**Background**

A rental firm hires out packaging and labelling machines. Their axis motors are hosed down, knocked in transport and moved from machine to machine by the firm's own fitters. The firm needs a compact AC servo motor that fits its existing machines, cables and drives. It will take 2,000 a year.

**Goals**

- 0.95 kW continuously at 6,300 rpm in 40 °C air, bolted to a metal machine plate; 5 N m peak.
- Cogging below 2% of rated torque, peak to peak, for slow label feeds.
- A replacement motor must run without new drive settings.
- The feedback device or either connector can be changed within 45 minutes with hand tools, without soldering or crimping.
- Price to the firm no higher than €420.

**Constraints**

- Mounting: IEC 60072 FF75, with a 60 j6 spigot 2.5 mm high and four 5.8 mm holes on a 75 mm circle. M5 socket screws go in from the motor's side.
- Shaft end: 11 k6 x 23 mm, with a 4 mm parallel key and an M4 centre thread. It carries 100 N across its middle and 40 N along the axis, either way.
- Room: 80 mm wide, 160 mm behind the mounting face, and 65 mm from the axis to the top of the connectors.
- Mass: 2.7 kg at most.
- Drives: 325 V DC bus, 4 A rms continuous and 12 A rms peak. They read a two-pole resolver (7 V, 10 kHz, ratio 0.5) and a thermistor trip.
- Cables: straight M23 plugs, six-pole power and twelve-pole signal, arriving side by side at right angles to the shaft.
- Protection: IP65. The axes are horizontal, so nothing has to be held when power is off.

The maker is a medium-sized motor works with winding, varnishing, machining, grinding and painting. Its regular suppliers cover forgings, castings, sheet metal, pressings, sintered parts, extrusions, mouldings, insulation and standard machine elements.

---

**What the shaft has to deliver**

At 6,300 rpm, 950 W is 950 / 660 rad/s = 1.44 N m. The peak of 5 N m is what the keys and the stator's anchorage must hold. The 100 N side load acts 24.5 mm ahead of the front bearing's middle, and the bearings are 87.5 mm apart. So the front one carries 100 x 112 / 87.5 = 128 N and the rear one 28 N.

**The mounting screws decide the stator's diameter**

An M5 head is 8.5 across. On the 75 circle it reaches in to 33.25 mm from the axis, so a stator lying between the heads can be about 62 mm across. A 70 mm square body then has 4 mm over the stator on its flats, and corner recesses 40.5 mm long take each screw and its key.

The alternative is an 80 mm body with a 72 mm stator behind the screws. For the same torque its stack shrinks from 55 to about 41 mm, but stack and front end turns move back by 40.5. The motor grows from 144.5 to about 171 mm and breaks the 160 limit. I keep the 62 mm stator.

**Poles, turns and smooth running**

The rotor is 36 mm across and the stack 55 long. Rated torque needs a shear of 1.44 / (2π x 0.018² x 0.055) = 13 kPa in the gap, which is moderate for an unventilated motor.

I choose six poles. The yoke behind the slots is 3.2 mm and carries an estimated 1.8 T. Four poles would push 1.5 times the flux through it, 2.7 T, which the steel cannot carry. Eight would raise the frequency from 315 to 420 Hz, and the iron loss with it.

Nine coils lie in 18 slots, each with 47 turns of 0.65 wire. Cold, at full speed, they need an estimated 220 V of the 325 / √2 = 230 V available. Fifty turns would need 234 V. Forty would raise the peak current from 10.5 to 12.3 A, above the drive's 12.

Eighteen slots and six poles cog 18 times a turn. Skewing the stator would cure that, but folded slot liners slide more easily into straight slots. Instead the two rows of magnets are stepped by half a slot pitch, 10°. The key notch of the rotor lamination lies 5° off a pole, so turning over the rear half of the stack makes the step. One die serves both halves, which suits the price.

The magnets are glued into shallow pockets under a 0.5 mm glass band. At full speed each 7.6 g magnet pulls outward with about 52 N, which puts about 4 MPa into the band.

**A body that seals, grips and stays light**

The stack could be clamped bare between two end shields. That saves a housing but leaves the joints of 157 laminations open to the hose. A closed housing needs O-rings only at its ends, and a tight pin in the one hole through its wall.

The mass limit asks for aluminium. The four body pieces weigh about 0.8 kg; in cast iron they would weigh about 2.2 kg and take the motor to 3.9 kg.

The stator is shrunk in 0.09 mm tight. That alone gives 0.09 / 62 x 70,000 = 102 MPa around the housing. The webs at the recesses are only 1.9 mm thick and see more, an estimated 200 MPa when tight and cold. Die-cast A380 yields near 160 MPa, so the housing is extruded 6061-T6. An extrusion also avoids milling the outside from solid, which serves the price.

Aluminium outgrows steel by about 11.4 millionths per degree, so the fit lets go about 127 K above room temperature, near 147 °C. A 3 mm pin in a keyway of the stack then takes the torque: 5 N m at 30.5 mm is 164 N, or 23 MPa in shear.

The front flange is turned from square 6061-T6 bar, because bearing seat and spigot must run true. The rear shield is unshrunk and can be extruded 6063-T6. The cover has a dome and cored corners, so it is die-cast in A380. Each joint has a pilot with an O-ring squeezed from 1.5 to about 1.2 mm, and all body screws lie outside the rings.

**Keeping the shaft in place, hot and cold**

A 6201 in the flange locates the shaft both ways, with a shoulder and a circlip at each ring. A 6000 floats at the rear, since the housing outgrows the shaft by about 0.06 mm over 60 K. A wave spring pushes it forward with 60 N, so 40 N against the shaft end still leaves 20 N of preload, 15 N when hot. A 40 N pull loads the front bearing with 100 N along the axis besides its 128 N across. That counts as about 270 N, against a rating of about 7 kN, or 46,000 hours at full speed, so grease sets the bearing life. An O-ring in each seat stops the outer ring creeping when the aluminium is warm.

The shaft is C45. The 11 mm end carries the full torque at the inner end of its keyseat, past the M4 hole. A round of 8.5 fits beside the keyseat there, and 5 N m puts at most 42 MPa into it, before the notch is counted. With handbook notch factors the circlip's groove is worst: 17 x 3 MPa in shear from 5 N m and 13 x 5 MPa in bending from the side load make about 110 MPa, against a fatigue limit near 240. The lip seal is pressed in from the front and can be changed without opening the motor. 
With a 9 mm flange and the shaft's shoulder 1 mm ahead of the spigot, a hub would seat 3.5 mm ahead of the mounting face, and couplings set to that face would have to move out. The flange is therefore 12.5 mm thick, which brings its face level with the shoulder. Its spigot is hollowed to 52 mm for the firm's hubs, and the hollow's floor lies 1 mm behind the shoulder, so that they don't rub.

**Connectors that come off without a crimping tool**

The receptacles reach 57.8 mm from the axis. A turret for wire joints under them could be only 7.2 mm high. Over a 5.9 mm latched connector that leaves 1.3 mm, too little for a roof and the 1.5 mm leads. The joints therefore go behind the rear bearing, over the resolver.

Phases, thermistors and resolver each end in a keyed plug. Each receptacle has pigtails with the matching sockets, which drop through a 16 mm hole. The stator's plugs pass through 12 mm bushes in the bearing wall. A moulded PBT-GF30 carrier holds the sockets and caps the turning nut. The earth lead has its own screw and the longest loop, so it comes taut last.

Standing bare, the receptacles would take every knock, and a cracked power receptacle under the hose could give a shock. A band of 2.5 mm stainless steel therefore stands on edge round both, with a leg screwed to either flank of the shield. Its top is 64 mm from the axis, 6.2 above the receptacles. Fore and aft it leaves 15 mm beside the plugs for fingers. A leg 24 wide bends at 210 x 24 x 2.5² / 4 = 7.9 N m. Over the 15 mm between body and band that takes 2 x 7.9 / 0.015 = 1 kN from the side, and the 8.5 mm up to a receptacle then take up about 8 J, the motor's own fall from 0.3 m. Under the legs the flanks are left bare and greased, which earths the band.

**The same zero in every motor**

A key in line with the core's key sets the resolver rotor. An M8 x 1 nut clamps it against a spacer and the rear bearing; 5 N m gives about 5 / (0.2 x 0.008) = 3.1 kN. Trimming the resolver stator in each motor would need direct current through U and V to hold the rotor, and the firm's fitters carry hand tools only. So a 1.5 mm pin in the seat sets the stator, and three clamps hold it.

The slot for the pin is milled in the resolver's rim, clear of the windings. This is done on a jig, where a keyed arbor holds the resolver's rotor and the stator is turned until it reads zero. The mean of ten first motors, held by direct current, gives the jig its angle, since a single one would pass its own plays on to all the others. The plays of keys, pins and magnets add up to 0.9° at most, and I allow 1° more for cutting the keyseats and for the jig. With three pole pairs, 2° of the shaft are 6° electrical, which cost 0.5% of the torque.

**Order of assembly and service**

1. Wind, lace and varnish the stator, then lower it into the housing at 160 °C.
2. Build and balance the rotor, press it into the flange's bearing, then add circlip and seal.
3. Guide the rotor into the stator and screw on the flange.
4. Fit the shield with its receptacles, then resolver, carrier, plugs, cover and guard.

For service, two notches let a blade lift the cover. The tape round the sockets is cut and renewed.

**Check against the brief**

- Power and speed: to be tested. 1.44 N m needs about 3 A. Copper loses 3 x 3² x 1.6 Ω x 1.4 (hot) = 60 W, and the winding should reach about 125 °C in 40 °C air.
- Peak torque: to be tested; estimated at 10.5 A, within 12.
- Shaft loads: met, on the bearing loads, preload and shaft stress above.
- Cogging: to be tested; estimated at 1%.
- Room: met, with 144.5 of 160 mm, 78.3 of 80 mm over the guard's screws, and 64 of 65 mm to the top of the guard.
- Mass: about 2.55 kg estimated, of which the guard is 0.15; to be weighed.
- IP65: to be tested.
- Replacement without new settings: to be tested on the drives, with pinned resolvers; it rests on the zero, which the pin sets to about 2° of the shaft. The resolver and thermistors are the kinds that the drives read; the pole count and zero set in them must be asked.
- Service: no crimping or soldering, met with spares that come wired. Hand tools alone: to be tested. The pin sets the zero of a new resolver, and of the old one after a new power receptacle, whose phase socket passes only with the resolver out. By the sum above this costs 0.5% of the torque; whether it holds the zero closely enough at full speed has to be tested. The 45 minutes are to be tested.
- Mounting and shaft end: met, with a spigot of 60 x 2.5 mm, four 5.8 mm holes on 75, and an end of 11 x 23 with 4 mm key and M4 thread.
- Cables: met for place and pin count; the pin order must be checked with the firm.
- Fit on the existing machines: met for hubs up to 50 mm across, which seat level with the mounting face; whether the firm has wider ones must be asked. The flange may need longer mounting screws than the old motors, so four M5 x 20 must be put in the box; they reach 7.5 mm into the plate.
- Knocks in transport: to be tested; by the sum above the guard takes about 8 J from the side before it touches a receptacle. Plugs stand above it, so they must come off for transport, and a cracked receptacle must be changed before power goes on. A sheet in the box must say both.
- Price: not costed; it must be, for 2,000 a year, against the €420. The extruded housing and the single rotor die serve it; the guard and the resolver's jig add to it.

Weak spots that stay open:

- Voltage reserve is about 4%, so a sagging bus costs top speed in a cold motor. If the test finds too little, 44 turns would need 206 V and an 11.2 A peak.
- The 1.9 mm webs are highly stressed. The 200 MPa, against a yield near 240, must be worked out over the fit's tolerance, and the fit eased if need be.
- The internal plugs are rated for 125 °C, and their chamber's temperature must be measured; if it is higher, they need a higher rating.
- A corner that fits into the guard's opening of 70 x 60 mm can still crack a receptacle. Screw-on metal caps for transport must be added; they aren't in the model yet.

Release waits for the caps, tests, sums and answers named above, the guard's test first, since it keeps people from a shock.

design.py (build123d, millimetres) builds the pieces and their assembly, and ends with product, the parts list, where each made piece names the folder of its shop programs. Its other words: bodies: what moves as one, the first standing still; joins: how the copies of a body hold; joints: a tree, each at 0 in the pose drawn; flexible: thin and springy; cables: drawn only; order: each copy with the way it comes from, and how far; show: about six seconds of the product at work; stands: false if it is held, hung or bolted down; mounted: what a wall, door or bench holds; in_place: wound, tied or threaded where it sits; carries: the load of its use; yearly: how many are made in a year; spec: the ratings, loads, sizes and flows of such a product; drives: what moves each axis; tools: tool points with their payload. Part 1 of 3:

FILE: design.py
"""AC servo motor, 70 mm frame: 0.95 kW, 6300 rpm, six poles, resolver, IP65.

Pieces are built with the motor's axis along Z, rearward, and Y toward the receptacles.
"""
from math import asin, cos, degrees, radians, sin, tan

from build123d import *


# Body
SIDE = 70
HALF = SIDE / 2
CORNER_R = 6
FLANGE_T = 12.5
HOUSING_L = 83
SHIELD_L = 31
COVER_H = 18
GROOVES, GROOVE_PITCH = 5, 13
GROOVE_W, GROOVE_DEPTH = 2, 0.5
LEAD_IN = 0.5
EDGE_BREAK = 0.3
HOUSING_Z = FLANGE_T
SHIELD_Z = HOUSING_Z + HOUSING_L
COVER_Z = SHIELD_Z + SHIELD_L

# Mounting face, IEC 60072 FF75: spigot 60 j6, four holes of 5.8 on 75
SPIGOT_D, SPIGOT_H = 60, 2.5
HOLLOW_D = 52  # in the spigot, for hubs up to 50
MOUNT_PCD, MOUNT_HOLE_D = 75, 5.8
FLANGE_CORNER_D = 94
RECESS_L, RECESS_W, RECESS_R, RECESS_FLOOR_R = 40.5, 13.2, 5, 1  # clears the head of an ISO 4762 M5 screw

# Screws and dowels between the four body pieces
SCREW_PCD = 70
FLANGE_SCREW_ANGLE, FLANGE_SCREW_L = 30, 16
SHIELD_SCREW_PITCH, SHIELD_SCREW_L = 59, 35
COVER_SCREW_ANGLES, COVER_SCREW_L = (33, 147, 213, 327), 12
M4_CLEAR, M4_SINK_D, M4_SINK = 4.5, 7.5, 4.5
M3_CLEAR, M3_SINK_D = 3.4, 6.2
M25_CLEAR = 2.9
PITCH = {2.5: 0.45, 3: 0.5, 4: 0.7}  # ISO coarse threads
TAP_DRILL = {2.5: 2.05, 3: 2.5, 4: 3.3}
THREAD_DEPTH = {2.5: 6.5, 3: 8, 4: 10}
DRILL_DEPTH = {2.5: 7.5, 3: 9.5, 4: 12}
DRILL_POINT = 118
DOWEL_D, DOWEL_L, DOWEL_ANGLES = 3, 8, (240, 300)  # front and rear
DOWEL_DEPTH, DOWEL_SLIP_D, DOWEL_PRESS_D = 5, 3.1, 2.98

# The three pilots, each with an O-ring 60 x 1.5
PILOT_BORE, PILOT_PLAY, PILOT_L, PILOT_SEAT_L = 63, 0.05, 4, 4.5
PILOT_D = PILOT_BORE - PILOT_PLAY
PILOT_ID = 59
ORING_ID, ORING_CORD = 60, 1.5
ORING_GROOVE_D, ORING_GROOVE_W = 60.6, 2

# Front bearing 6201, its circlips DIN 471 and DIN 472, and the lip seal
FRONT_BEARING = (12, 18.4, 32, 10)  # bore, inner ring, outside, width
FRONT_BEARING_Z = 8
BEARING_PRESS, FRONT_BORE_PRESS = 0.01, 0.02  # both journals; the front bore
CREEP_GROOVE_DEPTH, FRONT_CREEP_Z = 1.3, 10.5  # an O-ring in each seat stops the outer ring creeping once the aluminium is warm
FRONT_BEARING_END = FRONT_BEARING_Z + FRONT_BEARING[3]
HUB_D, HUB_END = 36.5, 21
WELL_Z = 12.5  # floor of the room for the front end turns
BORE_CLIP_T, BORE_GROOVE_D, BORE_GROOVE_W = 1.2, 33.7, 1.3
SHAFT_CLIP_T, SHAFT_GROOVE_D, SHAFT_GROOVE_W = 1, 11.5, 1.1
BORE_CLIP_W, BORE_CLIP_LUG, SHAFT_CLIP_W, SHAFT_CLIP_LUG = 3.2, 5, 1.8, 3.2
SEAL_D, SEAL_Z = 24, 1.5
SEAL_W, SEAL_PRESS, SEAL_BITE = 4.5, 0.2, 0.4
WEB_BORE, SHOULDER_D = 22, 27.5  # between seal and bearing

# Stator
STATOR_D, STATOR_BORE, STATOR_SHRINK = 62, 37, 0.09  # the fit holds to 145 C
STACK_Z, STACK_L = 26.5, 55
STATOR_LEAF_T, ROTOR_LEAF_T = 0.35, 0.5  # the stator's iron runs at 315 Hz, the rotor's in a steady field
STATOR_LEAVES, ROTOR_LEAVES = round(STACK_L / STATOR_LEAF_T), round(STACK_L / ROTOR_LEAF_T)
STACK_MID, STACK_END = STACK_Z + STACK_L / 2, STACK_Z + STACK_L
HOUSING_BORE = 60.5  # as extruded; the stator stops on it
SLOTS, TOOTH_W, SLOT_MOUTH = 18, 3, 1.8
SLOT_PITCH = 360 / SLOTS
SLOT_TOP, SLOT_CENTRE, PUNCH_R = 19.4, 25, 0.3  # radii to the tooth tips and to the centre of the round floor
SLOT_R = SLOT_CENTRE * sin(radians(SLOT_PITCH / 2)) - TOOTH_W / 2
STATOR_PIN_L, STATOR_PIN_Z, STATOR_PIN_ANGLE = 5, 73.5, 270  # flush with the underside; it clocks the stack and takes its torque
STACK_KEYWAY_W, STACK_KEYWAY_R = 3.1, 29.8  # for that pin, behind a tooth
LINER_T, LINER_CUFF, LINER_PLAY = 0.25, 2.5, 0.02
LINER_L, LINER_TOP = STACK_L + 2 * LINER_CUFF, SLOT_TOP + PUNCH_R
WEDGE_CENTRE, WEDGE_END = 21.2, 22.9  # its round back slides in 0.1 behind the tooth tips, and its legs lap the liner's by 3.2
WEDGE_R = WEDGE_CENTRE * sin(radians(SLOT_PITCH / 2)) - TOOTH_W / 2 - LINER_PLAY - LINER_T
COILS, COIL_SPAN = 9, 3  # 47 turns of 0.65 each, over three slots
COIL_PITCH, COIL_ANGLE = 360 / COILS, 10
COIL_ANGLES = [COIL_ANGLE + k * COIL_PITCH for k in range(COILS)]
SLOT_ANGLE = COIL_ANGLE + SLOT_PITCH / 2
STACK_KEYWAY_ANGLE = STATOR_PIN_ANGLE - SLOT_ANGLE
END_TURN_H = 12  # as pressed in the forming die
END_TURN = [  # angle, radius, height over the liner, lean, radial size, thickness
    (-29.6, 25.3, 1.5, 10, 5.4, 4.6), (-27.5, 26.7, 3.8, 30, 4.1, 5.6), (-23, 26.7, 6.1, 62, 4.2, 6.4), (-15, 26.7, 6.9, 88, 4.2, 6.4),
    (-6, 26.6, 6.9, 90, 4.2, 6.4), (0, 24.3, 6.9, 90, 5.2, 6.4), (6, 21.9, 6.9, 90, 4.2, 6.4), (14, 21.9, 6.9, 92, 4.2, 6.4),
    (22, 21.9, 6.1, 118, 4.2, 6.4), (27, 21.8, 3.8, 150, 4.1, 5.6), (29.6, 22.4, 1.5, 170, 5.2, 4.4)]
INNER_TIER, OUTER_TIER = (21.9, 9.5), (26.6, -13)  # radius, and angle from a coil's middle
SEPARATOR_R, SEPARATOR_ARC, SEPARATOR_LOW = 24.3, 28, 6  # between the two tiers, wherever two phases cross
LACING_W, LACING_T, LACING_R = 1.5, 0.2, 1.2
TURNS_INNER, TURNS_OUTER, TURNS_LOW = 19.7, 28.9, 5  # what the lacing goes round
INSULATOR_D, REAR_INSULATOR_BORE = 58, 27
SLEEVE_BORE, SLEEVE_L, HUB_SLEEVE_L = 2 * (TURNS_OUTER + LACING_T), 13.5, 9
THERMISTOR, STAR_SPLICE, BED = (3, 6, 1.8), (3.6, 6, 2), (3.8, 6.2, 0.8)  # and the bed that the die presses for them
STAR_COIL, THERMISTOR_COILS, LINE_COILS = 1, (3, 4, 5), (6, 7, 8)  # coil k belongs to phase k mod 3

# Rotor
POLES, MAGNET_ROWS = 6, 2
CORE_D, CORE_FLAT, CORE_BORE, CORE_PRESS = 34.4, 14.5, 15, 0.03
MAGNET_L, MAGNET_W, MAGNET_T, MAGNET_PLAY = 27, 15.8, 3, 0.1  # the width cancels the cogging that the step skew leaves
ROW_L = STACK_L / MAGNET_ROWS
MAGNET_R = CORE_FLAT + MAGNET_T
STEP_SKEW = SLOT_PITCH / 2  # between the two rows of magnets, against cogging
BAND_T = 0.5
RING_D, RING_T = 35, 4
RING_HOLES, RING_HOLE_D, RING_PCD = 12, 2.5, 28  # opened as needed to balance

# Shaft; its end is 11 k6 x 23 with a DIN 6885 key and a DIN 332 centre hole
END_D, END_L = 11, 23
SHOULDER_PROUD, SHOULDER_BREAK = 1, 0.1  # it stands so far out of the spigot's hollow, and a wide hub doesn't rub
SHOULDER_Z = 0  # a hub seats in the plane of the mounting face
END_Z = SHOULDER_Z - END_L
KEY_W, KEY_L, KEY_SEAT, KEY_FROM_SHOULDER = 4, 16, 2.5, 2.5
KEY_PRESS = 0.02  # P9
KEY_Z = SHOULDER_Z - KEY_FROM_SHOULDER - KEY_L / 2
KEY_ANGLE = 85
CENTRE_SINK_D, CENTRE_ANGLE = 5.5, 60
REAR_CENTRE_D = 3
CORE_KEY_L, CORE_NOTCH_W, CORE_NOTCH_TO = 50, 4.1, 9.3
COLLAR_D, NECK_D = 18, 13
COLLAR_END = STACK_Z - RING_T
CORE_END = STACK_END + RING_T + LEAD_IN
NUT_D, NUT_PITCH, NUT_AF, NUT_H = 8, 1, 13, 6.8
RELIEF_D, RELIEF_W = 6.6, 2
SHAFT_END = 133.5
TAB_W, TAB_H, TAB_SEAT, TAB_WASHER_D, TAB_WASHER_T = 3, 4, 1.2, 16, 0.8

# Rear bearing 6000, its wave spring, and the size 15 resolver
REAR_BEARING = (10, 15.1, 26, 8)  # bore, inner ring, outside, width
REAR_BEARING_PLAY = 0.02  # the outer ring floats
WALL_FRONT, WALL_REAR = 1, 15  # the shield's bearing wall, from its joint face
REAR_BEARING_Z = SHIELD_Z + WALL_FRONT
REAR_BEARING_END = REAR_BEARING_Z + REAR_BEARING[3]
REAR_CREEP_AT = WALL_FRONT + REAR_BEARING[3] / 2  # its O-ring
SPRING_ROOM, SPRING_BITE = 1.5, 0.2
SPRING_D, SPRING_BORE, SPRING_T, SPRING_WAVES = 25.6, 21.4, 0.4, 3
SHIELD_BORE, CHAMBER_D = 21, 52
RESOLVER_D, RESOLVER_BODY_D, RESOLVER_L, RESOLVER_RIM = 37, 34, 16, 4
RESOLVER_ROTOR_D, RESOLVER_BORE, RESOLVER_GAP = 20, 9.52, 0.3
OUTLET, OUTLET_R, OUTLET_Z, OUTLET_ANGLE = (2.5, 6, 4), 18, 11, 230  # of the resolver's leads; it turns clear over the clamps and their screws
RESOLVER_CASE_BORE, RESOLVER_SUNK = 31, 1.5
RESOLVER_STACKS = [(2, 4.5, 20), (6.5, 3, 17), (9.5, 5, 20)]  # z, length, diameter of poles, winding and transformer
RESOLVER_SEAT, SLIP = 2.5, 0.03
RESOLVER_PIN_D, RESOLVER_PIN_PRESS_D, RESOLVER_PIN_L = 1.5, 1.48, 6  # it sets the stator's zero, by a slot in the rim
RESOLVER_PIN_R, RESOLVER_PIN_SUNK = 17.4, 4
RESOLVER_Z = SHIELD_Z + WALL_REAR - RESOLVER_SEAT
RESOLVER_END = RESOLVER_Z + RESOLVER_L
RESOLVER_KEY_W, RESOLVER_KEY_L, RESOLVER_KEY_SEAT, RESOLVER_KEYWAY = 2, 6, 1.2, 1  # in line with the core's key, so every motor has the same zero
RESOLVER_KEY_Z = RESOLVER_Z + RESOLVER_L / 2
SPACER_BORE, SPACER_L = 10.2, RESOLVER_Z - REAR_BEARING_END
JOURNAL_END = RESOLVER_Z - 1
THREAD_Z = RESOLVER_END - RELIEF_W - LEAD_IN  # the relief lies inside the resolver, so that the tab washer sits on full thread
CLAMP_R, CLAMP_ANGLES = 21.4, (90, 210, 330)
CLAMP_D, CLAMP_T, CLAMP_HEEL_D, CLAMP_HEEL = 8.5, 1.5, 5.4, 1.3
EARTH_R, EARTH_ANGLE, EARTH_SCREW_L, LUG_TURN = 22.3, 15, 6, 186
LUG_D, LUG_HOLE_D, LUG_T, LUG_L, LUG_BARREL_D, LUG_BARREL_Z = 6, 3.2, 0.8, 10, 3, 1.6
LOCK_WASHER_T, LOCK_WASHER_TEETH = 0.4, 9

# The ways for the stator's two plugs through the rear bearing wall
BUSH_R, BUSH_ANGLES = 22.5, (300, 240)  # phases, thermistors
BUSH_D, BUSH_BORE, BUSH_L, BUSH_HOLE_D = 14, 12, 10, 13.8  # it stops on a step
PHASE_D, LINK_D, SIGNAL_D = 1.5, 0.9, 0.8  # over the insulation: 0.75 mm2, sleeved winding wire, 0.14 mm2
LEAD_BEND = 3.3  # radius, in diameters

# Lead carrier: it caps the turning nut and holds the three sockets
DECK_GAP, DECK_T, DECK_L, DECK_W, DECK_R, DECK_D = 1, 1.5, 42, 18, 2, 24  # over the resolver
CAP_BORE, CAP_WALL, CAP_GAP, CARRIER_DRAFT, CARRIER_FILLET = 17, 1.3, 1, 1, 0.5
POST_R, POST_ANGLES, POST_D, CARRIER_SCREW_L = 22.3, (180, 270), 6.4, 20
FOOT_R, FOOT_ANGLE, FOOT_D = 16, 30, 2  # rests on the resolver's case
TIE_Y, TIE_SLOT = 6, (1.2, 2)
DECK_Z = RESOLVER_END + DECK_GAP
DECK_TOP = DECK_Z + DECK_T
SOCKET_H, SOCKET_WALL = 5, 0.8
LATCH_W, LATCH_T, LATCH_REACH, LATCH_ROOT, LATCH_PLAY = 3, 0.8, 4, 1, 0.1  # the arm reaches so far each side of the socket's mouth
BARB_W, BARB_H, BARB_FROM, BARB_TO = 1.4, 0.5, 1, 3  # its ramp, from the mouth
POWER_LINK = (10, 17, 8, 3)  # width, socket's length, plug's length outside it, pitch
SIGNAL_LINK = (5, 11, 5, 1.25)

# Cover
DOME_R, COVER_WALL, COVER_DRAFT, CORE_DRAFT = 95, 3, 1, 3
COVER_GROOVES = 2 * GROOVES - 1
COVER_SEAT = 5.5  # under the screw heads
COVER_BORE, COVER_FILLET = 57, 2
POCKET_WALL, POCKET_R, POCKET_DRAFT = 2, 1.6, 2
CAST_STOCK, COVER_LEAD_IN = 0.5, 1.3
PRY_W, PRY_REACH, PRY_DEPTH, PRY_R, PRY_X = 6, 2.5, 1.5, 1.5, 17.5  # two notches in the shield, to lever the cover off its O-ring

# Receptacles, M23 x 1
PLUG_AT, PLUG_PITCH = 14, 30  # from the shield's joint face; across
PLUG_Z = SHIELD_Z + PLUG_AT
PLUG_H, PLUG_THREAD_D, PLUG_THREAD_PITCH = 23, 23, 1
PLUG_NECK_D, PLUG_BORE = 21.6, 19.4
BASE_SIDE, BASE_R, BASE_SCREW_PITCH, SMALL_SCREW_L = 25, 2.6, 19.8, 8
BASE_RING_ID, BASE_GROOVE_W, BASE_GROOVE_DEPTH = 19, 2.5, 1.2  # for an O-ring 19 x 1.5 under each base
BASE_GROOVE_D = BASE_RING_ID + ORING_CORD
PAD_PLAY, PAD_DEPTH = 0.3, 0.2  # each base stands on a milled pad without paint, which earths it
PAD_Y = HALF - PAD_DEPTH
LEAD_HOLE_D, LEAD_HOLE_FLOOR, BAY_D, BAY_Y = 16, 18.5, 14, 16  # a socket drops through its lead hole into a bay of the chamber
PLUG_NECK_H, BEAD_R, PAN_HEAD_D, PAN_HEAD_H = 13, 0.8, 4.8, 2
POWER_BASE_T, POWER_THREADS, POWER_NOSE_D = 3.8, 5, 21.4
SIGNAL_BASE_T, SIGNAL_THREADS, SIGNAL_NOSE_D = 2.5, 8, 21.6
SIGNAL_FOOT_H, SIGNAL_FOOT_INSET = 0.9, 0.25
POWER_LIP_H, CODING_RIB, CODING_ANGLES = 0.8, (1.2, 1), (255, 285)
SKIRT_D, SKIRT_END = 17.4, 0.3  # of an insert, down through its base
INSERT_FLOOR, INSERT_TOP, INSERT_WALL, SIGNAL_RIM_H = 4.5, 13, 0.9, 15
KEY_RIB, BARREL_WALL = (2, 1.6), 0.4
POWER_PIN_D, POWER_PIN_H, POWER_PIN_R, POWER_PIN_ANGLES = 2, 22.5, 5.9, (36, 108, 162, 252, 324)
SIGNAL_PIN_D, SIGNAL_PIN_H = 1, 20
SIGNAL_RINGS = [(6, 9, 20), (2.3, 3, 0)]  # radius, pins, angle of the first
CRIMP_END = 5  # of the contacts, above the pad: sunk in their chambers, 5 through air and 6 along the insert from earthed metal
LABEL_L, LABEL_W, LABEL_R, LABEL_T, LABEL_Z = 36, 22, 2, 0.2, 73.5

# Guard round the receptacles: higher than they are, and within 65 of the axis
GUARD_T, GUARD_L, GUARD_H, GUARD_R = 2.5, 65, 14, 3
GUARD_TOP, GUARD_LEG_W, GUARD_FOOT = 64, 24, 25  # the legs end so far below the axis
GUARD_SCREW_Y, GUARD_SCREW_L, GUARD_HEAD_D, GUARD_HEAD_H = 19.5, 8, 5.7, 1.65

ON_BASE = (Align.CENTER, Align.CENTER, Align.MIN)
HANGING = (Align.CENTER, Align.CENTER, Align.MAX)


def polar(r, angle):
    return r * cos(radians(angle)), r * sin(radians(angle))


def square(pitch):
    return [(x * pitch / 2, y * pitch / 2) for x, y in ((1, 1), (-1, 1), (-1, -1), (1, -1))]


MOUNT_HOLES = [polar(MOUNT_PCD / 2, 45 + 90 * k) for k in range(4)]
FLANGE_SCREWS = [polar(SCREW_PCD / 2, FLANGE_SCREW_ANGLE + 90 * k) for k in range(4)]
SHIELD_SCREWS = square(SHIELD_SCREW_PITCH)
COVER_SCREWS = [polar(SCREW_PCD / 2, a) for a in COVER_SCREW_ANGLES]
FRONT_DOWEL, REAR_DOWEL = (polar(SCREW_PCD / 2, a) for a in DOWEL_ANGLES)
CLAMPS = [polar(CLAMP_R, a) for a in CLAMP_ANGLES]
EARTH = polar(EARTH_R, EARTH_ANGLE)
POSTS = [polar(POST_R, a) for a in POST_ANGLES]
PRY_NOTCHES = [(PRY_X, HALF), (-PRY_X, -HALF)]
BUSHES = [polar(BUSH_R, a) for a in BUSH_ANGLES]
POWER_X, SIGNAL_X = PLUG_PITCH / 2, -PLUG_PITCH / 2
BAYS = [(x, BAY_Y) for x in (POWER_X, SIGNAL_X)]
RESOLVER_LINK_X, THERMISTOR_LINK_X = SIGNAL_X - SIGNAL_LINK[0] / 2, SIGNAL_X + SIGNAL_LINK[0] / 2
BASE_SCREWS = square(BASE_SCREW_PITCH)
POWER_PINS = [(0, 0), *(polar(POWER_PIN_R, a - 90) for a in POWER_PIN_ANGLES)]
SIGNAL_PINS = [polar(r, first + 360 * k / count - 90) for r, count, first in SIGNAL_RINGS for k in range(count)]


def half_section(steps):
    """The sketch of a turned piece, from its (diameter, z) corners."""
    with BuildSketch(Plane.XZ) as section:
        Polygon(*[(d / 2, z) for d, z in steps], align=None)
    return section.sketch


def blind_hole(d, depth, core=None, core_depth=None):
    """A hole down from z = 0: d to depth, then its drilled core and the drill's point."""
    core, core_depth = core or d, core_depth or depth
    steps = [(0, 0), (d, 0), (d, -depth)] + [(core, -depth), (core, -core_depth)] * (core != d)
    with BuildPart() as hole:
        revolve(half_section(steps + [(0, -core_depth - core / 2 / tan(radians(DRILL_POINT / 2)))]), Axis.Z)
    return hole.part


def tapped_hole(d):
    return blind_hole(d, THREAD_DEPTH[d], TAP_DRILL[d], DRILL_DEPTH[d])


def facing_front(points, z):
    """Places on a face that looks toward the shaft end."""
    return [Pos(x, y, z) * Rot(180, 0, 0) for x, y in points]


def facing_rear(points, z):
    return [Pos(x, y, z) for x, y in points]


def on_flanks(z, out=0):
    """Places of the guard's screws, which look outward from both flanks of the body."""
    return [Pos(side * (HALF + out), y, z) * Rot(0, 90 * side, 0) for side in (1, -1) for y in (GUARD_SCREW_Y, -GUARD_SCREW_Y)]


def pilot(z, way):
    """The corners of a pilot that stands on the face at z, from its root to its tip, with the O-ring's groove."""
    land = (PILOT_L - ORING_GROOVE_W) / 2
    return [(d, z + way * h) for d, h in (
        (PILOT_D, 0), (PILOT_D, land), (ORING_GROOVE_D, land), (ORING_GROOVE_D, PILOT_L - land), (PILOT_D, PILOT_L - land),
        (PILOT_D, PILOT_L - EDGE_BREAK), (PILOT_D - 2 * EDGE_BREAK, PILOT_L))]


def creep_groove(bore, z):
    """The corners of the O-ring's groove about z in a bearing seat, from front to rear."""
    floor, front, rear = bore + 2 * CREEP_GROOVE_DEPTH, z - ORING_GROOVE_W / 2, z + ORING_GROOVE_W / 2
    return [(bore, front), (floor, front), (floor, rear), (bore, rear)]


def body_square(side, flat_top=False):
    with BuildSketch() as section:
        Rectangle(side, side)
        fillet(section.vertices().group_by(Axis.Y)[0], CORNER_R)
        fillet(section.vertices().group_by(Axis.Y)[-1], LEAD_IN if flat_top else CORNER_R)
    return section.sketch


def grooved_square(side, count, pitch, flat_top=False):
    """The section of the body: a rounded square with shallow round grooves."""
    groove_r = (GROOVE_W ** 2 / 4 + GROOVE_DEPTH ** 2) / (2 * GROOVE_DEPTH)
    with BuildSketch() as section:
        add(body_square(side, flat_top))
        for angle in (0, 180, 270) if flat_top else (0, 90, 180, 270):
            with Locations(Rot(0, 0, angle) * Pos(side / 2 + groove_r - GROOVE_DEPTH, 0)):
                with GridLocations(0, pitch, 1, count):
                    Circle(groove_r, mode=Mode.SUBTRACT)
    return section.sketch


def body_length(length, seam_end, flat_top=False):
    """A length of the grooved section, chamfered at the end (0 front, -1 rear) that makes the seam between housing and shield."""
    with BuildPart() as body:
        extrude(body_square(SIDE, flat_top), length)
        chamfer(body.faces().sort_by(Axis.Z)[seam_end].edges(), EDGE_BREAK)
        extrude(grooved_square(SIDE, GROOVES, GROOVE_PITCH, flat_top), length, mode=Mode.INTERSECT)
    return body.part


def make_front_flange():
    """Mounting plate and front end shield. Origin: the middle of the mounting face."""
    bearing_d = FRONT_BEARING[2] - FRONT_BORE_PRESS
    with BuildPart() as flange:
        revolve(half_section([
            (SEAL_D + 2 * EDGE_BREAK, SHOULDER_PROUD), (HOLLOW_D, SHOULDER_PROUD), (HOLLOW_D, -SPIGOT_H), (SPIGOT_D - 2 * EDGE_BREAK, -SPIGOT_H), (SPIGOT_D, EDGE_BREAK - SPIGOT_H), (SPIGOT_D, 0),
            (FLANGE_CORNER_D, 0), (FLANGE_CORNER_D, FLANGE_T), *pilot(FLANGE_T, 1),
            (PILOT_ID + 2 * LEAD_IN, FLANGE_T + PILOT_L), (PILOT_ID, FLANGE_T + PILOT_L - LEAD_IN), (PILOT_ID, WELL_Z),
            (HUB_D, WELL_Z), (HUB_D, HUB_END - LEAD_IN), (HUB_D - 2 * LEAD_IN, HUB_END),
            (bearing_d + 2 * LEAD_IN, HUB_END), (bearing_d, HUB_END - LEAD_IN),
            (bearing_d, FRONT_BEARING_END + BORE_GROOVE_W), (BORE_GROOVE_D, FRONT_BEARING_END + BORE_GROOVE_W),
            (BORE_GROOVE_D, FRONT_BEARING_END), (bearing_d, FRONT_BEARING_END), *creep_groove(bearing_d, FRONT_CREEP_Z)[::-1], (bearing_d, FRONT_BEARING_Z),
            (SHOULDER_D, FRONT_BEARING_Z), (SHOULDER_D, FRONT_BEARING_Z - LEAD_IN), (WEB_BORE, FRONT_BEARING_Z - LEAD_IN),
            (WEB_BORE, SEAL_Z + SEAL_W), (SEAL_D, SEAL_Z + SEAL_W), (SEAL_D, SEAL_Z)]), Axis.Z)
        Box(SIDE, SIDE, 4 * HUB_END, mode=Mode.INTERSECT)
        chamfer([edge for z in (0, FLANGE_T) for edge in flange.faces().filter_by_position(Axis.Z, z - 0.01, z + 0.01).filter_by(GeomType.PLANE).sort_by(SortBy.AREA)[-1].outer_wire().edges()], EDGE_BREAK)
        with Locations(*MOUNT_HOLES):
            Hole(MOUNT_HOLE_D / 2)
        with Locations(*facing_front(FLANGE_SCREWS, 0)):
            CounterBoreHole(M4_CLEAR / 2, M4_SINK_D / 2, M4_SINK, FLANGE_T)
        with Locations((*FRONT_DOWEL, FLANGE_T)):
            add(blind_hole(DOWEL_SLIP_D, DOWEL_DEPTH), mode=Mode.SUBTRACT)
    return flange.part


def make_housing():
    """Extruded stator housing. Origin: the middle of its front face."""
    seat, mouth = STACK_Z - HOUSING_Z, PILOT_BORE + 2 * LEAD_IN
    with BuildPart() as recess:  # room for a mounting screw and its key
        with BuildSketch():
            RectangleRounded(2 * RECESS_W, 2 * RECESS_W, RECESS_R)
        extrude(amount=RECESS_L)
        fillet(recess.edges().group_by(Axis.Z)[-1], RECESS_FLOOR_R)
    with BuildPart() as housing:
        add(body_length(HOUSING_L, -1))
        revolve(half_section([
            (0, 0), (mouth, 0), (PILOT_BORE, LEAD_IN), (PILOT_BORE, PILOT_SEAT_L), (HOUSING_BORE, PILOT_SEAT_L), (HOUSING_BORE, seat),
            (STATOR_D, seat), (STATOR_D, HOUSING_L - PILOT_SEAT_L - LEAD_IN), (PILOT_BORE, HOUSING_L - PILOT_SEAT_L),
            (PILOT_BORE, HOUSING_L - LEAD_IN), (mouth, HOUSING_L), (0, HOUSING_L)]), Axis.Z, mode=Mode.SUBTRACT)
        with Locations(*square(SIDE)):
            add(recess.part, mode=Mode.SUBTRACT)
        with Locations(*facing_front(FLANGE_SCREWS, 0), *facing_rear(SHIELD_SCREWS, HOUSING_L)):
            add(tapped_hole(4), mode=Mode.SUBTRACT)
        with Locations(*facing_front([FRONT_DOWEL], 0), *facing_rear([REAR_DOWEL], HOUSING_L)):
            add(blind_hole(DOWEL_PRESS_D, DOWEL_DEPTH), mode=Mode.SUBTRACT)
        with Locations(Rot(0, 0, STATOR_PIN_ANGLE) * Pos(HALF, 0, STATOR_PIN_Z - HOUSING_Z) * Rot(0, 90, 0)):
            Hole(DOWEL_PRESS_D / 2, STATOR_PIN_L)
    return housing.part


def make_rear_shield():
    """Rear bearing, resolver chamber and seat of the receptacles. Origin: the middle of its joint with the housing."""
    bearing_d, spring_seat = REAR_BEARING[2] + REAR_BEARING_PLAY, WALL_FRONT + REAR_BEARING[3] + SPRING_ROOM
    with BuildPart() as pad:
        with BuildSketch():
            RectangleRounded(BASE_SIDE + 2 * PAD_PLAY, BASE_SIDE + 2 * PAD_PLAY, BASE_R + PAD_PLAY)
        extrude(amount=PAD_DEPTH)
    with BuildPart() as shield:
        add(body_length(SHIELD_L, 0, flat_top=True))
        revolve(half_section([(0, 0), *pilot(0, -1), (0, -PILOT_L)]), Axis.Z)
        revolve(half_section([
            (0, -PILOT_L), (PILOT_ID + 2 * LEAD_IN, -PILOT_L), (PILOT_ID, LEAD_IN - PILOT_L), (PILOT_ID, WALL_FRONT),
            (bearing_d + 2 * LEAD_IN, WALL_FRONT), (bearing_d, WALL_FRONT + LEAD_IN), *creep_groove(bearing_d, REAR_CREEP_AT),
            (bearing_d, spring_seat), (SHIELD_BORE, spring_seat),
            (SHIELD_BORE, WALL_REAR - RESOLVER_SEAT), (RESOLVER_D, WALL_REAR - RESOLVER_SEAT), (RESOLVER_D, WALL_REAR - EDGE_BREAK),
            (RESOLVER_D + 2 * EDGE_BREAK, WALL_REAR), (CHAMBER_D, WALL_REAR), (CHAMBER_D, SHIELD_L - PILOT_SEAT_L),
            (PILOT_BORE, SHIELD_L - PILOT_SEAT_L), (PILOT_BORE, SHIELD_L - LEAD_IN), (PILOT_BORE + 2 * LEAD_IN, SHIELD_L), (0, SHIELD_L)]),
            Axis.Z, mode=Mode.SUBTRACT)
        with Locations(*facing_front(BUSHES, WALL_FRONT)):
            CounterBoreHole(BUSH_BORE / 2, BUSH_HOLE_D / 2, BUSH_L, SHIELD_L)
        with Locations(*facing_rear(BAYS, WALL_REAR)):
            Cylinder(BAY_D / 2, SHIELD_L, align=ON_BASE, mode=Mode.SUBTRACT)
        with BuildSketch(Plane.XY.offset(SHIELD_L)):
            with Locations(*PRY_NOTCHES):
                RectangleRounded(PRY_W, 2 * PRY_REACH, PRY_R)
        extrude(amount=-PRY_DEPTH, mode=Mode.SUBTRACT)
        with Locations(*facing_rear(SHIELD_SCREWS, SHIELD_L)):
            CounterBoreHole(M4_CLEAR / 2, M4_SINK_D / 2, M4_SINK, SHIELD_L)
        with Locations(*facing_rear(COVER_SCREWS, SHIELD_L), (*EARTH, WALL_REAR)):
            add(tapped_hole(3), mode=Mode.SUBTRACT)
        with Locations(*on_flanks(PLUG_AT)):
            add(tapped_hole(3), mode=Mode.SUBTRACT)
        with Locations((RESOLVER_PIN_R, 0, WALL_REAR - RESOLVER_SEAT)):
            add(blind_hole(RESOLVER_PIN_PRESS_D, DOWEL_DEPTH), mode=Mode.SUBTRACT)
        with Locations(*facing_rear(CLAMPS + POSTS, WALL_REAR)):
            add(tapped_hole(2.5), mode=Mode.SUBTRACT)
        with Locations(*facing_front([REAR_DOWEL], 0)):
            add(blind_hole(DOWEL_SLIP_D, DOWEL_DEPTH), mode=Mode.SUBTRACT)
        with Locations(*[Pos(x, PAD_Y, PLUG_AT) * Rot(-90, 0, 0) for x in (POWER_X, SIGNAL_X)]):
            add(pad.part, mode=Mode.SUBTRACT)
            Cylinder(LEAD_HOLE_D / 2, PAD_Y - LEAD_HOLE_FLOOR, align=HANGING, mode=Mode.SUBTRACT)
            with Locations((0, 0, -BASE_GROOVE_DEPTH)):
                add(make_tube(BASE_GROOVE_D + BASE_GROOVE_W, BASE_GROOVE_D - BASE_GROOVE_W, BASE_GROOVE_DEPTH), mode=Mode.SUBTRACT)
            with Locations(*BASE_SCREWS):
                add(tapped_hole(2.5), mode=Mode.SUBTRACT)
    return shield.part


def dome(radius, floor):
    """All that lies under a sphere about the dome's centre, down to z = floor."""
    with BuildPart() as cap:
        with BuildSketch(Plane.XZ):
            with Locations((0, COVER_H - DOME_R)):
                Circle(radius)
            with Locations((0, floor)):
                Rectangle(radius, radius, align=(Align.MIN, Align.MIN), mode=Mode.INTERSECT)
        revolve(axis=Axis.Z)
    return cap.part


def cover_casting():
    """The cover as it leaves the die, with stock on its joint face and pilot."""
    lean, core_lean = tan(radians(COVER_DRAFT)), tan(radians(CORE_DRAFT))
    tip = -PILOT_L - CAST_STOCK
    with BuildPart() as room:
        with Locations((0, 0, tip)):
            Cone(COVER_BORE / 2, COVER_BORE / 2 - core_lean * (COVER_H - tip), COVER_H - tip, align=ON_BASE)
        add(dome(DOME_R - COVER_WALL, tip), mode=Mode.INTERSECT)
        fillet(room.edges().filter_by(GeomType.CIRCLE).filter_by(lambda e: e.is_closed).sort_by(Axis.Z)[-1], COVER_FILLET)
        with Locations((0, 0, tip)):  # leads the cover in over the leads
            Cone(COVER_BORE / 2 + COVER_LEAD_IN, COVER_BORE / 2 - COVER_LEAD_IN, 2 * COVER_LEAD_IN, align=ON_BASE)
    with BuildPart() as pockets:  # the four corners are cored out
        with BuildSketch(Plane.XY.offset(-CAST_STOCK)) as corners:
            inside = SIDE - 2 * (POCKET_WALL + GROOVE_DEPTH)
            RectangleRounded(inside, inside, CORNER_R - POCKET_WALL)
            Circle(PILOT_BORE / 2 + POCKET_WALL, mode=Mode.SUBTRACT)
            with Locations(*COVER_SCREWS):
                Circle(M3_SINK_D / 2 + POCKET_WALL, mode=Mode.SUBTRACT)
            add([offset(offset(face, -POCKET_R, mode=Mode.PRIVATE), POCKET_R, mode=Mode.PRIVATE) for face in corners.faces().sort_by(SortBy.AREA)[-4:]], mode=Mode.REPLACE)
        extrude(amount=COVER_H - 2 * COVER_WALL, taper=POCKET_DRAFT)
        add(dome(DOME_R - COVER_WALL, tip), mode=Mode.INTERSECT)
        fillet([edge for face in pockets.faces().filter_by(GeomType.SPHERE) for edge in face.edges()], POCKET_R / 2)
    with BuildPart() as casting:
        loft([Pos(0, 0, z) * grooved_square(SIDE - 2 * lean * z, COVER_GROOVES, GROOVE_PITCH / 2) for z in (-CAST_STOCK, COVER_H + 1)], ruled=True)
        add(dome(DOME_R, tip), mode=Mode.INTERSECT)
        with Locations((0, 0, tip)):
            Cone(PILOT_D / 2 + CAST_STOCK, PILOT_D / 2 + CAST_STOCK + core_lean * PILOT_L, PILOT_L, align=ON_BASE)
        fillet(casting.edges().filter_by(GeomType.CIRCLE).filter_by(lambda edge: edge.is_closed).filter_by_position(Axis.Z, -2 * CAST_STOCK, 0), CAST_STOCK + 0.1)
        add(room.part, mode=Mode.SUBTRACT)
        add(pockets.part, mode=Mode.SUBTRACT)
        with Locations(*facing_rear(COVER_SCREWS, COVER_SEAT)):
            Cone(M3_SINK_D / 2, M3_SINK_D / 2 + core_lean * (COVER_H - COVER_SEAT), COVER_H - COVER_SEAT, align=ON_BASE, mode=Mode.SUBTRACT)
    return casting.part


def make_rear_cover():
    """Domed, die-cast lid of the resolver chamber. Origin: the middle of its joint face."""
    with BuildPart() as cover:
        add(cover_casting())
        revolve(half_section([(2 * SIDE, 0), *pilot(0, -1), (0, -PILOT_L), (0, -2 * PILOT_L), (2 * SIDE, -2 * PILOT_L)]), Axis.Z, mode=Mode.SUBTRACT)
        with Locations(*COVER_SCREWS):
            Hole(M3_CLEAR / 2)
    return cover.part


SHAFT_STEPS = [  # diameter, from z, to z
    (END_D, END_Z, SHOULDER_Z), (FRONT_BEARING[0] + BEARING_PRESS, SHOULDER_Z, FRONT_BEARING_END), (COLLAR_D, FRONT_BEARING_END, COLLAR_END),
    (CORE_BORE + CORE_PRESS, COLLAR_END, CORE_END), (NECK_D, CORE_END, REAR_BEARING_Z), (REAR_BEARING[0] + BEARING_PRESS, REAR_BEARING_Z, JOURNAL_END),
    (RESOLVER_BORE - SLIP, JOURNAL_END, THREAD_Z), (NUT_D, THREAD_Z, SHAFT_END)]
SHAFT_CHAMFERS = [(LEAD_IN, 0), (SHOULDER_BREAK, 0), (EDGE_BREAK, EDGE_BREAK), (0, LEAD_IN), (0, EDGE_BREAK), (0, 0.25), (0, EDGE_BREAK), (0, 0.7)]
KEY_SEATS = [  # shaft diameter, middle, length, width, depth
    (END_D, KEY_Z, KEY_L, KEY_W, KEY_SEAT), (CORE_BORE, STACK_MID, CORE_KEY_L, KEY_W, KEY_SEAT),
    (RESOLVER_BORE - SLIP, RESOLVER_KEY_Z, RESOLVER_KEY_L, RESOLVER_KEY_W, RESOLVER_KEY_SEAT)]


def shaft_outline():
    """The shaft's (diameter, z) corners from front to rear, without its grooves."""
    corners = []
    for (d, start, end), (first, last) in zip(SHAFT_STEPS, SHAFT_CHAMFERS):
        corners += [(d - 2 * first, start), (d, start + first)] if first else [(d, start)]
        corners += [(d, end - last), (d - 2 * last, end)] if last else [(d, end)]
    return corners


def make_shaft():
    """Origin: where the axis passes the mounting face."""
    with BuildPart() as shaft:
        revolve(half_section([(0, END_Z), *shaft_outline(), (0, SHAFT_END)]), Axis.Z)
        for d, z, width in ((SHAFT_GROOVE_D, FRONT_BEARING_Z - SHAFT_GROOVE_W, SHAFT_GROOVE_W), (RELIEF_D, THREAD_Z, RELIEF_W)):
            revolve(half_section([(d, z), (COLLAR_D, z), (COLLAR_D, z + width), (d, z + width)]), Axis.Z, mode=Mode.SUBTRACT)
        for d, z, length, width, depth in KEY_SEATS:
            with BuildSketch(Plane.ZX.offset(d / 2 - depth)):
                with Locations((z, 0)):
                    SlotOverall(length, width - KEY_PRESS)
            extrude(amount=width, mode=Mode.SUBTRACT)
        with BuildSketch(Plane.ZX.offset(NUT_D / 2 - TAB_SEAT)):  # for the tab washer
            with Locations((SHAFT_END, 0)):
                SlotCenterToCenter(2 * (SHAFT_END - RESOLVER_END), TAB_W)
        extrude(amount=KEY_W, mode=Mode.SUBTRACT)
        with Locations(*facing_front([(0, 0)], END_Z)):
            add(tapped_hole(4), mode=Mode.SUBTRACT)
            Cone(0, CENTRE_SINK_D / 2, CENTRE_SINK_D / 2 / tan(radians(CENTRE_ANGLE / 2)), align=HANGING, mode=Mode.SUBTRACT)
        with Locations((0, 0, SHAFT_END)):
            Cone(0, REAR_CENTRE_D / 2, REAR_CENTRE_D / 2 / tan(radians(CENTRE_ANGLE / 2)), align=HANGING, mode=Mode.SUBTRACT)
    return shaft.part


def slot_half_width(r, inset=0):
    """Half the width of a slot at r along its middle, inset from the tooth's flank."""
    return r * tan(radians(SLOT_PITCH / 2)) - (TOOTH_W / 2 + inset) / cos(radians(SLOT_PITCH / 2))


def slot_section(top, inset=0):
    """A pear-shaped slot along X, between teeth of even width."""
    x, y = polar(SLOT_R - inset, 90 + SLOT_PITCH / 2)
    with BuildSketch() as slot:
        with BuildLine():
            Polyline((SLOT_CENTRE + x, y), (top, slot_half_width(top, inset)), (top, -slot_half_width(top, inset)), (SLOT_CENTRE + x, -y))
            ThreePointArc((SLOT_CENTRE + x, -y), (SLOT_CENTRE + SLOT_R - inset, 0), (SLOT_CENTRE + x, y))
        make_face()
    return slot.sketch


def make_stator_lamination():
    with BuildSketch() as slot:
        add(slot_section(SLOT_TOP))
        fillet(slot.vertices().group_by(Axis.X)[0], PUNCH_R)
        with Locations((STATOR_BORE / 2, 0)):
            Rectangle(2 * SLOT_MOUTH, SLOT_MOUTH)
    with BuildPart() as lamination:
        with BuildSketch():
            Circle((STATOR_D + STATOR_SHRINK) / 2)
            Circle(STATOR_BORE / 2, mode=Mode.SUBTRACT)
            with PolarLocations(0, SLOTS):
                add(slot.sketch, mode=Mode.SUBTRACT)
            with PolarLocations(STACK_KEYWAY_R, 1, STACK_KEYWAY_ANGLE):
                RectangleRounded(STACK_KEYWAY_W, STACK_KEYWAY_W, PUNCH_R, align=(Align.MIN, Align.CENTER), mode=Mode.SUBTRACT)
        extrude(amount=STATOR_LEAF_T)
    return lamination.part


def make_slot_liner():
    """A folded U of film; the slot's middle lies along X."""
    with BuildPart() as liner:
        with BuildSketch():
            add(slot_section(LINER_TOP, LINER_PLAY))
            add(slot_section(SLOT_TOP, LINER_PLAY + LINER_T), mode=Mode.SUBTRACT)
        extrude(amount=LINER_L / 2, both=True)
    return liner.part


def make_slot_wedge():
    """A second U of film that closes the slot's mouth, with its legs inside the liner's."""
    with BuildPart() as wedge:
        with BuildSketch():
            for inward, mode in ((0, Mode.ADD), (LINER_T, Mode.SUBTRACT)):
                (x, y), half = polar(WEDGE_R - inward, 90 + SLOT_PITCH / 2), slot_half_width(WEDGE_END, LINER_PLAY + LINER_T + inward)
                with BuildLine():
                    Polyline((WEDGE_CENTRE + x, -y), (WEDGE_END, -half), (WEDGE_END, half), (WEDGE_CENTRE + x, y))
                    ThreePointArc((WEDGE_CENTRE + x, y), (WEDGE_CENTRE - WEDGE_R + inward, 0), (WEDGE_CENTRE + x, -y))
                make_face(mode=mode)
        extrude(amount=LINER_L / 2, both=True)
    return wedge.part


def bundle(depth, inner, outer, inner_r, outer_r):
    """The section of a bundle of wires: depth along X, and the width and corner radius of either end."""
    with BuildSketch() as section:
        Polygon((-depth / 2, -inner / 2), (depth / 2, -outer / 2), (depth / 2, outer / 2), (-depth / 2, inner / 2), align=None)
        fillet(section.vertices().group_by(Axis.X)[0], inner_r)
        fillet(section.vertices().group_by(Axis.X)[-1], outer_r)
    return section.sketch


def make_coil():
    """Two sides in their slots and two end turns, which cross from the outer tier to the inner one."""
    inset, side = LINER_PLAY + 2 * LINER_T, COIL_SPAN * SLOT_PITCH / 2
    top_r, floor_r = WEDGE_R - 2 * LINER_T, SLOT_R - inset
    top, bottom = WEDGE_CENTRE - top_r, SLOT_CENTRE + floor_r
    in_slot = bundle(bottom - top, 2 * slot_half_width(top, inset), 2 * slot_half_width(bottom, inset), top_r, floor_r - LINER_T)
    rows = [(-side, (top + bottom) / 2, 0, 0), *END_TURN, (side, (top + bottom) / 2, 0, 180)]
    with BuildPart() as coil:
        for angle, r, height, lean, *size in rows:
            with BuildSketch(Rot(0, 0, angle) * Pos(r, 0, LINER_L / 2 + height) * Rot(-lean, 0, 0)):
                add(bundle(size[0], size[1], size[1], 0.44 * min(size), 0.44 * min(size)) if size else in_slot)
        loft()
        split(bisect_by=Plane.XY.offset(STACK_L / 2 + END_TURN_H), keep=Keep.BOTTOM)
        legs = coil.faces().filter_by(Plane.XY).group_by(Axis.Z)[0]
        extrude(legs, LINER_L / 2, dir=(0, 0, -1), clean=False)
        mirror(about=Plane.XY)
        with Locations(Rot(0, 0, INNER_TIER[1]) * Pos(INNER_TIER[0], 0, STACK_L / 2 + END_TURN_H - BED[2])):  # for a thermistor or a joint
            Box(BED[0], BED[1], 2 * BED[2], align=ON_BASE, mode=Mode.SUBTRACT)
    return coil.part


def make_phase_separator():
    """Film between the end turns of two phases where they cross. Origin: on the axis, in the stack's end face."""
    with BuildPart() as separator:
        with BuildSketch(Plane.XZ.rotated((0, 0, -SEPARATOR_ARC / 2))):
            with Locations((SEPARATOR_R, SEPARATOR_LOW)):
                Rectangle(LINER_T, END_TURN_H - SEPARATOR_LOW, align=(Align.CENTER, Align.MIN))
        revolve(axis=Axis.Z, revolution_arc=SEPARATOR_ARC)
    return separator.part


def make_lacing():
    """A turn of tape round both tiers of end turns. Origin: on the axis, in the stack's end face."""
    with BuildPart() as lacing:
        with BuildSketch(Plane.XZ):
            with Locations(((TURNS_INNER + TURNS_OUTER) / 2, (TURNS_LOW + END_TURN_H) / 2)):
                for grown, mode in ((LACING_T, Mode.ADD), (0, Mode.SUBTRACT)):
                    RectangleRounded(TURNS_OUTER - TURNS_INNER + 2 * grown, END_TURN_H - TURNS_LOW + 2 * grown, LACING_R + grown, mode=mode)
        extrude(amount=LACING_W / 2, both=True)
    return lacing.part


def make_insulating_ring():
    """Film between the front end turns and the flange."""
    return make_tube(INSULATOR_D, HUB_D + 2 * LINER_T, LINER_T)


def make_rear_insulating_ring():
    """Film on the bearing wall. The stator's plugs pass its two notches, whose rims keep the bushes in."""
    with BuildPart() as ring:
        with BuildSketch():
            Circle(INSULATOR_D / 2)
            Circle(REAR_INSULATOR_BORE / 2, mode=Mode.SUBTRACT)
            with Locations(*[Rot(0, 0, angle) * Pos(BUSH_R + BUSH_BORE / 2, 0) for angle in BUSH_ANGLES]):
                SlotCenterToCenter(BUSH_BORE, BUSH_BORE, mode=Mode.SUBTRACT)
        extrude(amount=LINER_T)
    return ring.part


def make_hub_sleeve():
    """Film between the front end turns and the bearing's hub."""
    return make_tube(HUB_D + 2 * LINER_T, HUB_D, HUB_SLEEVE_L)  # its lap is left out


def make_end_turn_sleeve():
    """Film between the end turns and the housing."""
    return make_tube(SLEEVE_BORE + 2 * LINER_T, SLEEVE_BORE, SLEEVE_L)  # its lap is left out


def make_lead_bush():
    """A length of silicone tube that lines a hole of the bearing wall."""
    return make_tube(BUSH_D, BUSH_BORE, BUSH_L)


def make_lead_carrier():
    """A moulded deck on two posts, with a cap over the nut. Origin: on the axis, in the deck's underside."""
    lean, post_l, cap_h = 2 * tan(radians(CARRIER_DRAFT)), DECK_Z - SHIELD_Z - WALL_REAR, SHAFT_END + CAP_GAP - DECK_Z
    cap_d, top = CAP_BORE + 2 * CAP_WALL, cap_h + CAP_WALL
    with BuildPart() as carrier:
        with BuildSketch():
            RectangleRounded(DECK_L, DECK_W, DECK_R)
            Circle(DECK_D / 2)
            for angle, r, width in (*((a, POST_R, POST_D) for a in POST_ANGLES), (FOOT_ANGLE, FOOT_R, FOOT_D + 2 * CARRIER_FILLET)):
                add(SlotCenterPoint(polar(r / 2, angle), polar(r, angle), width, mode=Mode.PRIVATE))
            with Locations(*[(x + side * (POWER_LINK[0] + TIE_SLOT[0]) / 2, TIE_Y) for x in (POWER_X, SIGNAL_X) for side in (1, -1)]):
                Rectangle(*TIE_SLOT, mode=Mode.SUBTRACT)
        extrude(amount=DECK_T)
        revolve(half_section([(0, DECK_T), (cap_d, DECK_T), (cap_d - lean * (top - DECK_T), top), (0, top)]), Axis.Z)
        revolve(half_section([(0, 0), (CAP_BORE, 0), (CAP_BORE - lean * cap_h, cap_h), (0, cap_h)]), Axis.Z, mode=Mode.SUBTRACT)
        for z, radius in ((cap_h, CARRIER_FILLET), (top, CARRIER_FILLET + CAP_WALL)):
            fillet(carrier.edges().filter_by_position(Axis.Z, z - 0.01, z + 0.01), radius)
        with Locations(*POSTS):
            Cone((POST_D - lean * post_l) / 2, POST_D / 2, post_l, align=HANGING)
            Hole(M25_CLEAR / 2)
            Cone((M25_CLEAR + lean * post_l) / 2, M25_CLEAR / 2, post_l, align=HANGING, mode=Mode.SUBTRACT)
        with Locations(polar(FOOT_R, FOOT_ANGLE)):
            Cylinder(FOOT_D / 2, DECK_GAP, align=HANGING)
    return carrier.part


def plug_nose(link):
    """The part of a plug that enters its socket; one bevelled edge keys it."""
    width, _, length, _ = link
    with BuildPart() as nose:
        with Locations((0, 0, SOCKET_H / 2)):
            Box(width - 2 * SOCKET_WALL, length, SOCKET_H - 2 * SOCKET_WALL, align=(Align.CENTER, Align.MIN, Align.CENTER))
        chamfer(nose.edges().filter_by(Axis.Y).group_by(Axis.Z)[0].sort_by(Axis.X)[0], SOCKET_WALL)
    return nose.part


def make_socket(link):
    """The receptacle's half of a wire-to-wire connector, along Y. Origin: under the middle of its mouth."""
    width, length, _, _ = link
    with BuildPart() as socket:
        Box(width, length, SOCKET_H, align=(Align.CENTER, Align.MIN, Align.MIN))
        chamfer(socket.edges().filter_by(Axis.Y), EDGE_BREAK)
        add(plug_nose(link), mode=Mode.SUBTRACT)
        with BuildSketch(Plane.YZ):
            Polygon((BARB_FROM, SOCKET_H), (BARB_TO, SOCKET_H), (BARB_TO, SOCKET_H + BARB_H), align=None)
        extrude(amount=BARB_W / 2, both=True)
    return socket.part

def make_plug(link):
    """The motor's half, with the same origin. Its latch drops over the socket's barb; its contacts are left out"""
    width, _, length, _ = link
    with BuildPart() as plug:
        Box(width, length, SOCKET_H, align=(Align.CENTER, Align.MAX, Align.MIN))
        chamfer(plug.edges().filter_by(Axis.Y), EDGE_BREAK)
        add(plug_nose(link))
        with Locations((0, LATCH_ROOT / 2 - LATCH_REACH, SOCKET_H)):
            Box(LATCH_W, LATCH_ROOT, LATCH_PLAY, align=ON_BASE)
        with BuildSketch(Plane.XY.offset(SOCKET_H + LATCH_PLAY)):
            Rectangle(LATCH_W, 2 * LATCH_REACH)
            with Locations((0, (BARB_FROM + BARB_TO) / 2)):
                Rectangle(BARB_W + 2 * LATCH_PLAY, BARB_TO - BARB_FROM + 2 * LATCH_PLAY, mode=Mode.SUBTRACT)
        extrude(amount=LATCH_T)
    return plug.part


def make_lead_tie():
    """A turn of tape round the sockets of one side and the deck under them. Origin: in the deck's underside."""
    with BuildPart() as tie:
        with BuildSketch(Plane.XZ):
            with Locations((0, (DECK_T + SOCKET_H) / 2)):
                RectangleRounded(POWER_LINK[0] + 2 * LACING_T, DECK_T + SOCKET_H + 2 * LACING_T, LACING_T)
                Rectangle(POWER_LINK[0], DECK_T + SOCKET_H, mode=Mode.SUBTRACT)
        extrude(amount=LACING_W / 2, both=True)
    return tie.part


def make_bead(size):
    """A sleeved thermistor or splice, lying along Y."""
    with BuildPart() as bead:
        Box(*size, align=ON_BASE)
        fillet(bead.edges().filter_by(Axis.Y), size[2] / 3)
    return bead.part


def make_rotor_lamination():
    """Six pockets for the magnets. The key's notch lies off a pole, so that turning it over steps the poles."""
    with BuildPart() as lamination:
        with BuildSketch():
            Circle(CORE_D / 2)
            with PolarLocations(CORE_FLAT, POLES, 90 + STEP_SKEW / 2):
                Rectangle(2 * MAGNET_T, MAGNET_W + MAGNET_PLAY, align=(Align.MIN, Align.CENTER), mode=Mode.SUBTRACT)
            Circle(CORE_BORE / 2, mode=Mode.SUBTRACT)
            RectangleRounded(CORE_NOTCH_W, CORE_NOTCH_TO, PUNCH_R, align=(Align.CENTER, Align.MIN), mode=Mode.SUBTRACT)
        extrude(amount=ROTOR_LEAF_T)
    return lamination.part


def make_magnet():
    """Loaf section, flat on the core. Origin: on the rotor's axis."""
    with BuildPart() as magnet:
        with BuildSketch():
            Circle(MAGNET_R)
            with Locations((0, CORE_FLAT)):
                Rectangle(MAGNET_W, 2 * MAGNET_T, align=(Align.CENTER, Align.MIN), mode=Mode.INTERSECT)
        extrude(amount=MAGNET_L)
    return magnet.part


def make_tube(outside, bore, length):
    with BuildPart() as tube:
        Cylinder(outside / 2, length, align=ON_BASE)
        Hole(bore / 2)
    return tube.part


def make_rotor_band():
    """Lies over the magnets and both balance rings, and holds the rings when heat eases their fit."""
    return make_tube(2 * (MAGNET_R + BAND_T), 2 * MAGNET_R, STACK_L + 2 * RING_T)


def make_balance_ring():
    with BuildPart() as ring:
        add(make_tube(RING_D, CORE_BORE, RING_T))
        chamfer(ring.edges().filter_by(GeomType.CIRCLE), EDGE_BREAK)
        with PolarLocations(RING_PCD / 2, RING_HOLES):
            Hole(RING_HOLE_D / 2)
    return ring.part


def make_key(length, width):
    """DIN 6885 form A, lying along Z on the plane y = 0."""
    with BuildPart() as key:
        with BuildSketch(Plane.ZX):
            SlotOverall(length, width)
        extrude(amount=width)
        chamfer(key.faces().sort_by(Axis.Y)[-1].edges(), 0.2)
    return key.part


def ball_track(bearing, play=0):
    bore, _, outside, width = bearing
    with BuildPart() as track:
        with Locations((0, 0, width / 2)):
            Torus((bore + outside) / 4, 0.14 * (outside - bore) + play)
    return track.part


def make_inner_ring(bearing):
    bore, ring_d, _, width = bearing
    with BuildPart() as ring:
        add(make_tube(ring_d, bore, width))
        chamfer(ring.edges().filter_by(GeomType.CIRCLE).group_by(SortBy.RADIUS)[0], EDGE_BREAK)
        add(ball_track(bearing, 0.02), mode=Mode.SUBTRACT)
    return ring.part


def make_outer_ring(bearing):
    """With its two seals, which lie below the ring's faces."""
    _, ring_d, outside, width = bearing
    bore, rim, sunk = ring_d + 0.2, 0.84 * outside, EDGE_BREAK
    with BuildPart() as ring:
        revolve(half_section([
            (bore, sunk), (rim, sunk), (rim, 0), (outside - 2 * sunk, 0), (outside, sunk), (outside, width - sunk),
            (outside - 2 * sunk, width), (rim, width), (rim, width - sunk), (bore, width - sunk)]), Axis.Z)
        add(ball_track(bearing))  # the balls as one ring
    return ring.part


def make_circlip(groove_d, thickness, width, lug_d, way):
    """DIN 471 on a shaft (way 1), DIN 472 in a bore (way -1)."""
    r, gap = groove_d / 2, lug_d / 2
    lug_r = r + way * lug_d / 2
    with BuildPart() as clip:
        with BuildSketch():
            with Locations((0, -way * width / 5)):
                Circle(r + way * 0.8 * width)
            if way < 0:
                Circle(r)
                with Locations((0, width / 5)):
                    Circle(r - 0.8 * width, mode=Mode.SUBTRACT)
            lugs = [polar(lug_r, 90 + side * degrees(asin((gap + lug_d) / 2 / lug_r))) for side in (1, -1)]
            with Locations(*lugs):
                Circle(0.52 * lug_d)
                Circle(lug_d / 4, mode=Mode.SUBTRACT)
            Circle(r, mode=Mode.SUBTRACT if way > 0 else Mode.INTERSECT)
            Rectangle(gap + 0.3, groove_d, align=(Align.CENTER, Align.MIN), mode=Mode.SUBTRACT)
        extrude(amount=thickness)
    return clip.part


def make_shaft_seal():
    """Lip seal 12 x 24 x 4.5; its closed face looks outward and its lip presses on the shaft."""
    shaft_d, outside, wall = FRONT_BEARING[0], SEAL_D + SEAL_PRESS, SEAL_W / 4
    lip_d, heel_d, back_d = shaft_d - SEAL_BITE, shaft_d + wall, shaft_d + 3 * wall
    with BuildPart() as seal:
        revolve(half_section([
            (shaft_d + 2 * EDGE_BREAK, 0), (outside - 2 * EDGE_BREAK, 0), (outside, EDGE_BREAK), (outside, SEAL_W), (outside - 2 * wall, SEAL_W),
            (outside - 2 * wall, wall), (back_d, wall), (back_d, SEAL_W - LEAD_IN), (heel_d, SEAL_W - LEAD_IN),
            (lip_d, SEAL_W - wall), (lip_d, SEAL_W - wall - EDGE_BREAK), (heel_d, wall)]), Axis.Z)
    return seal.part
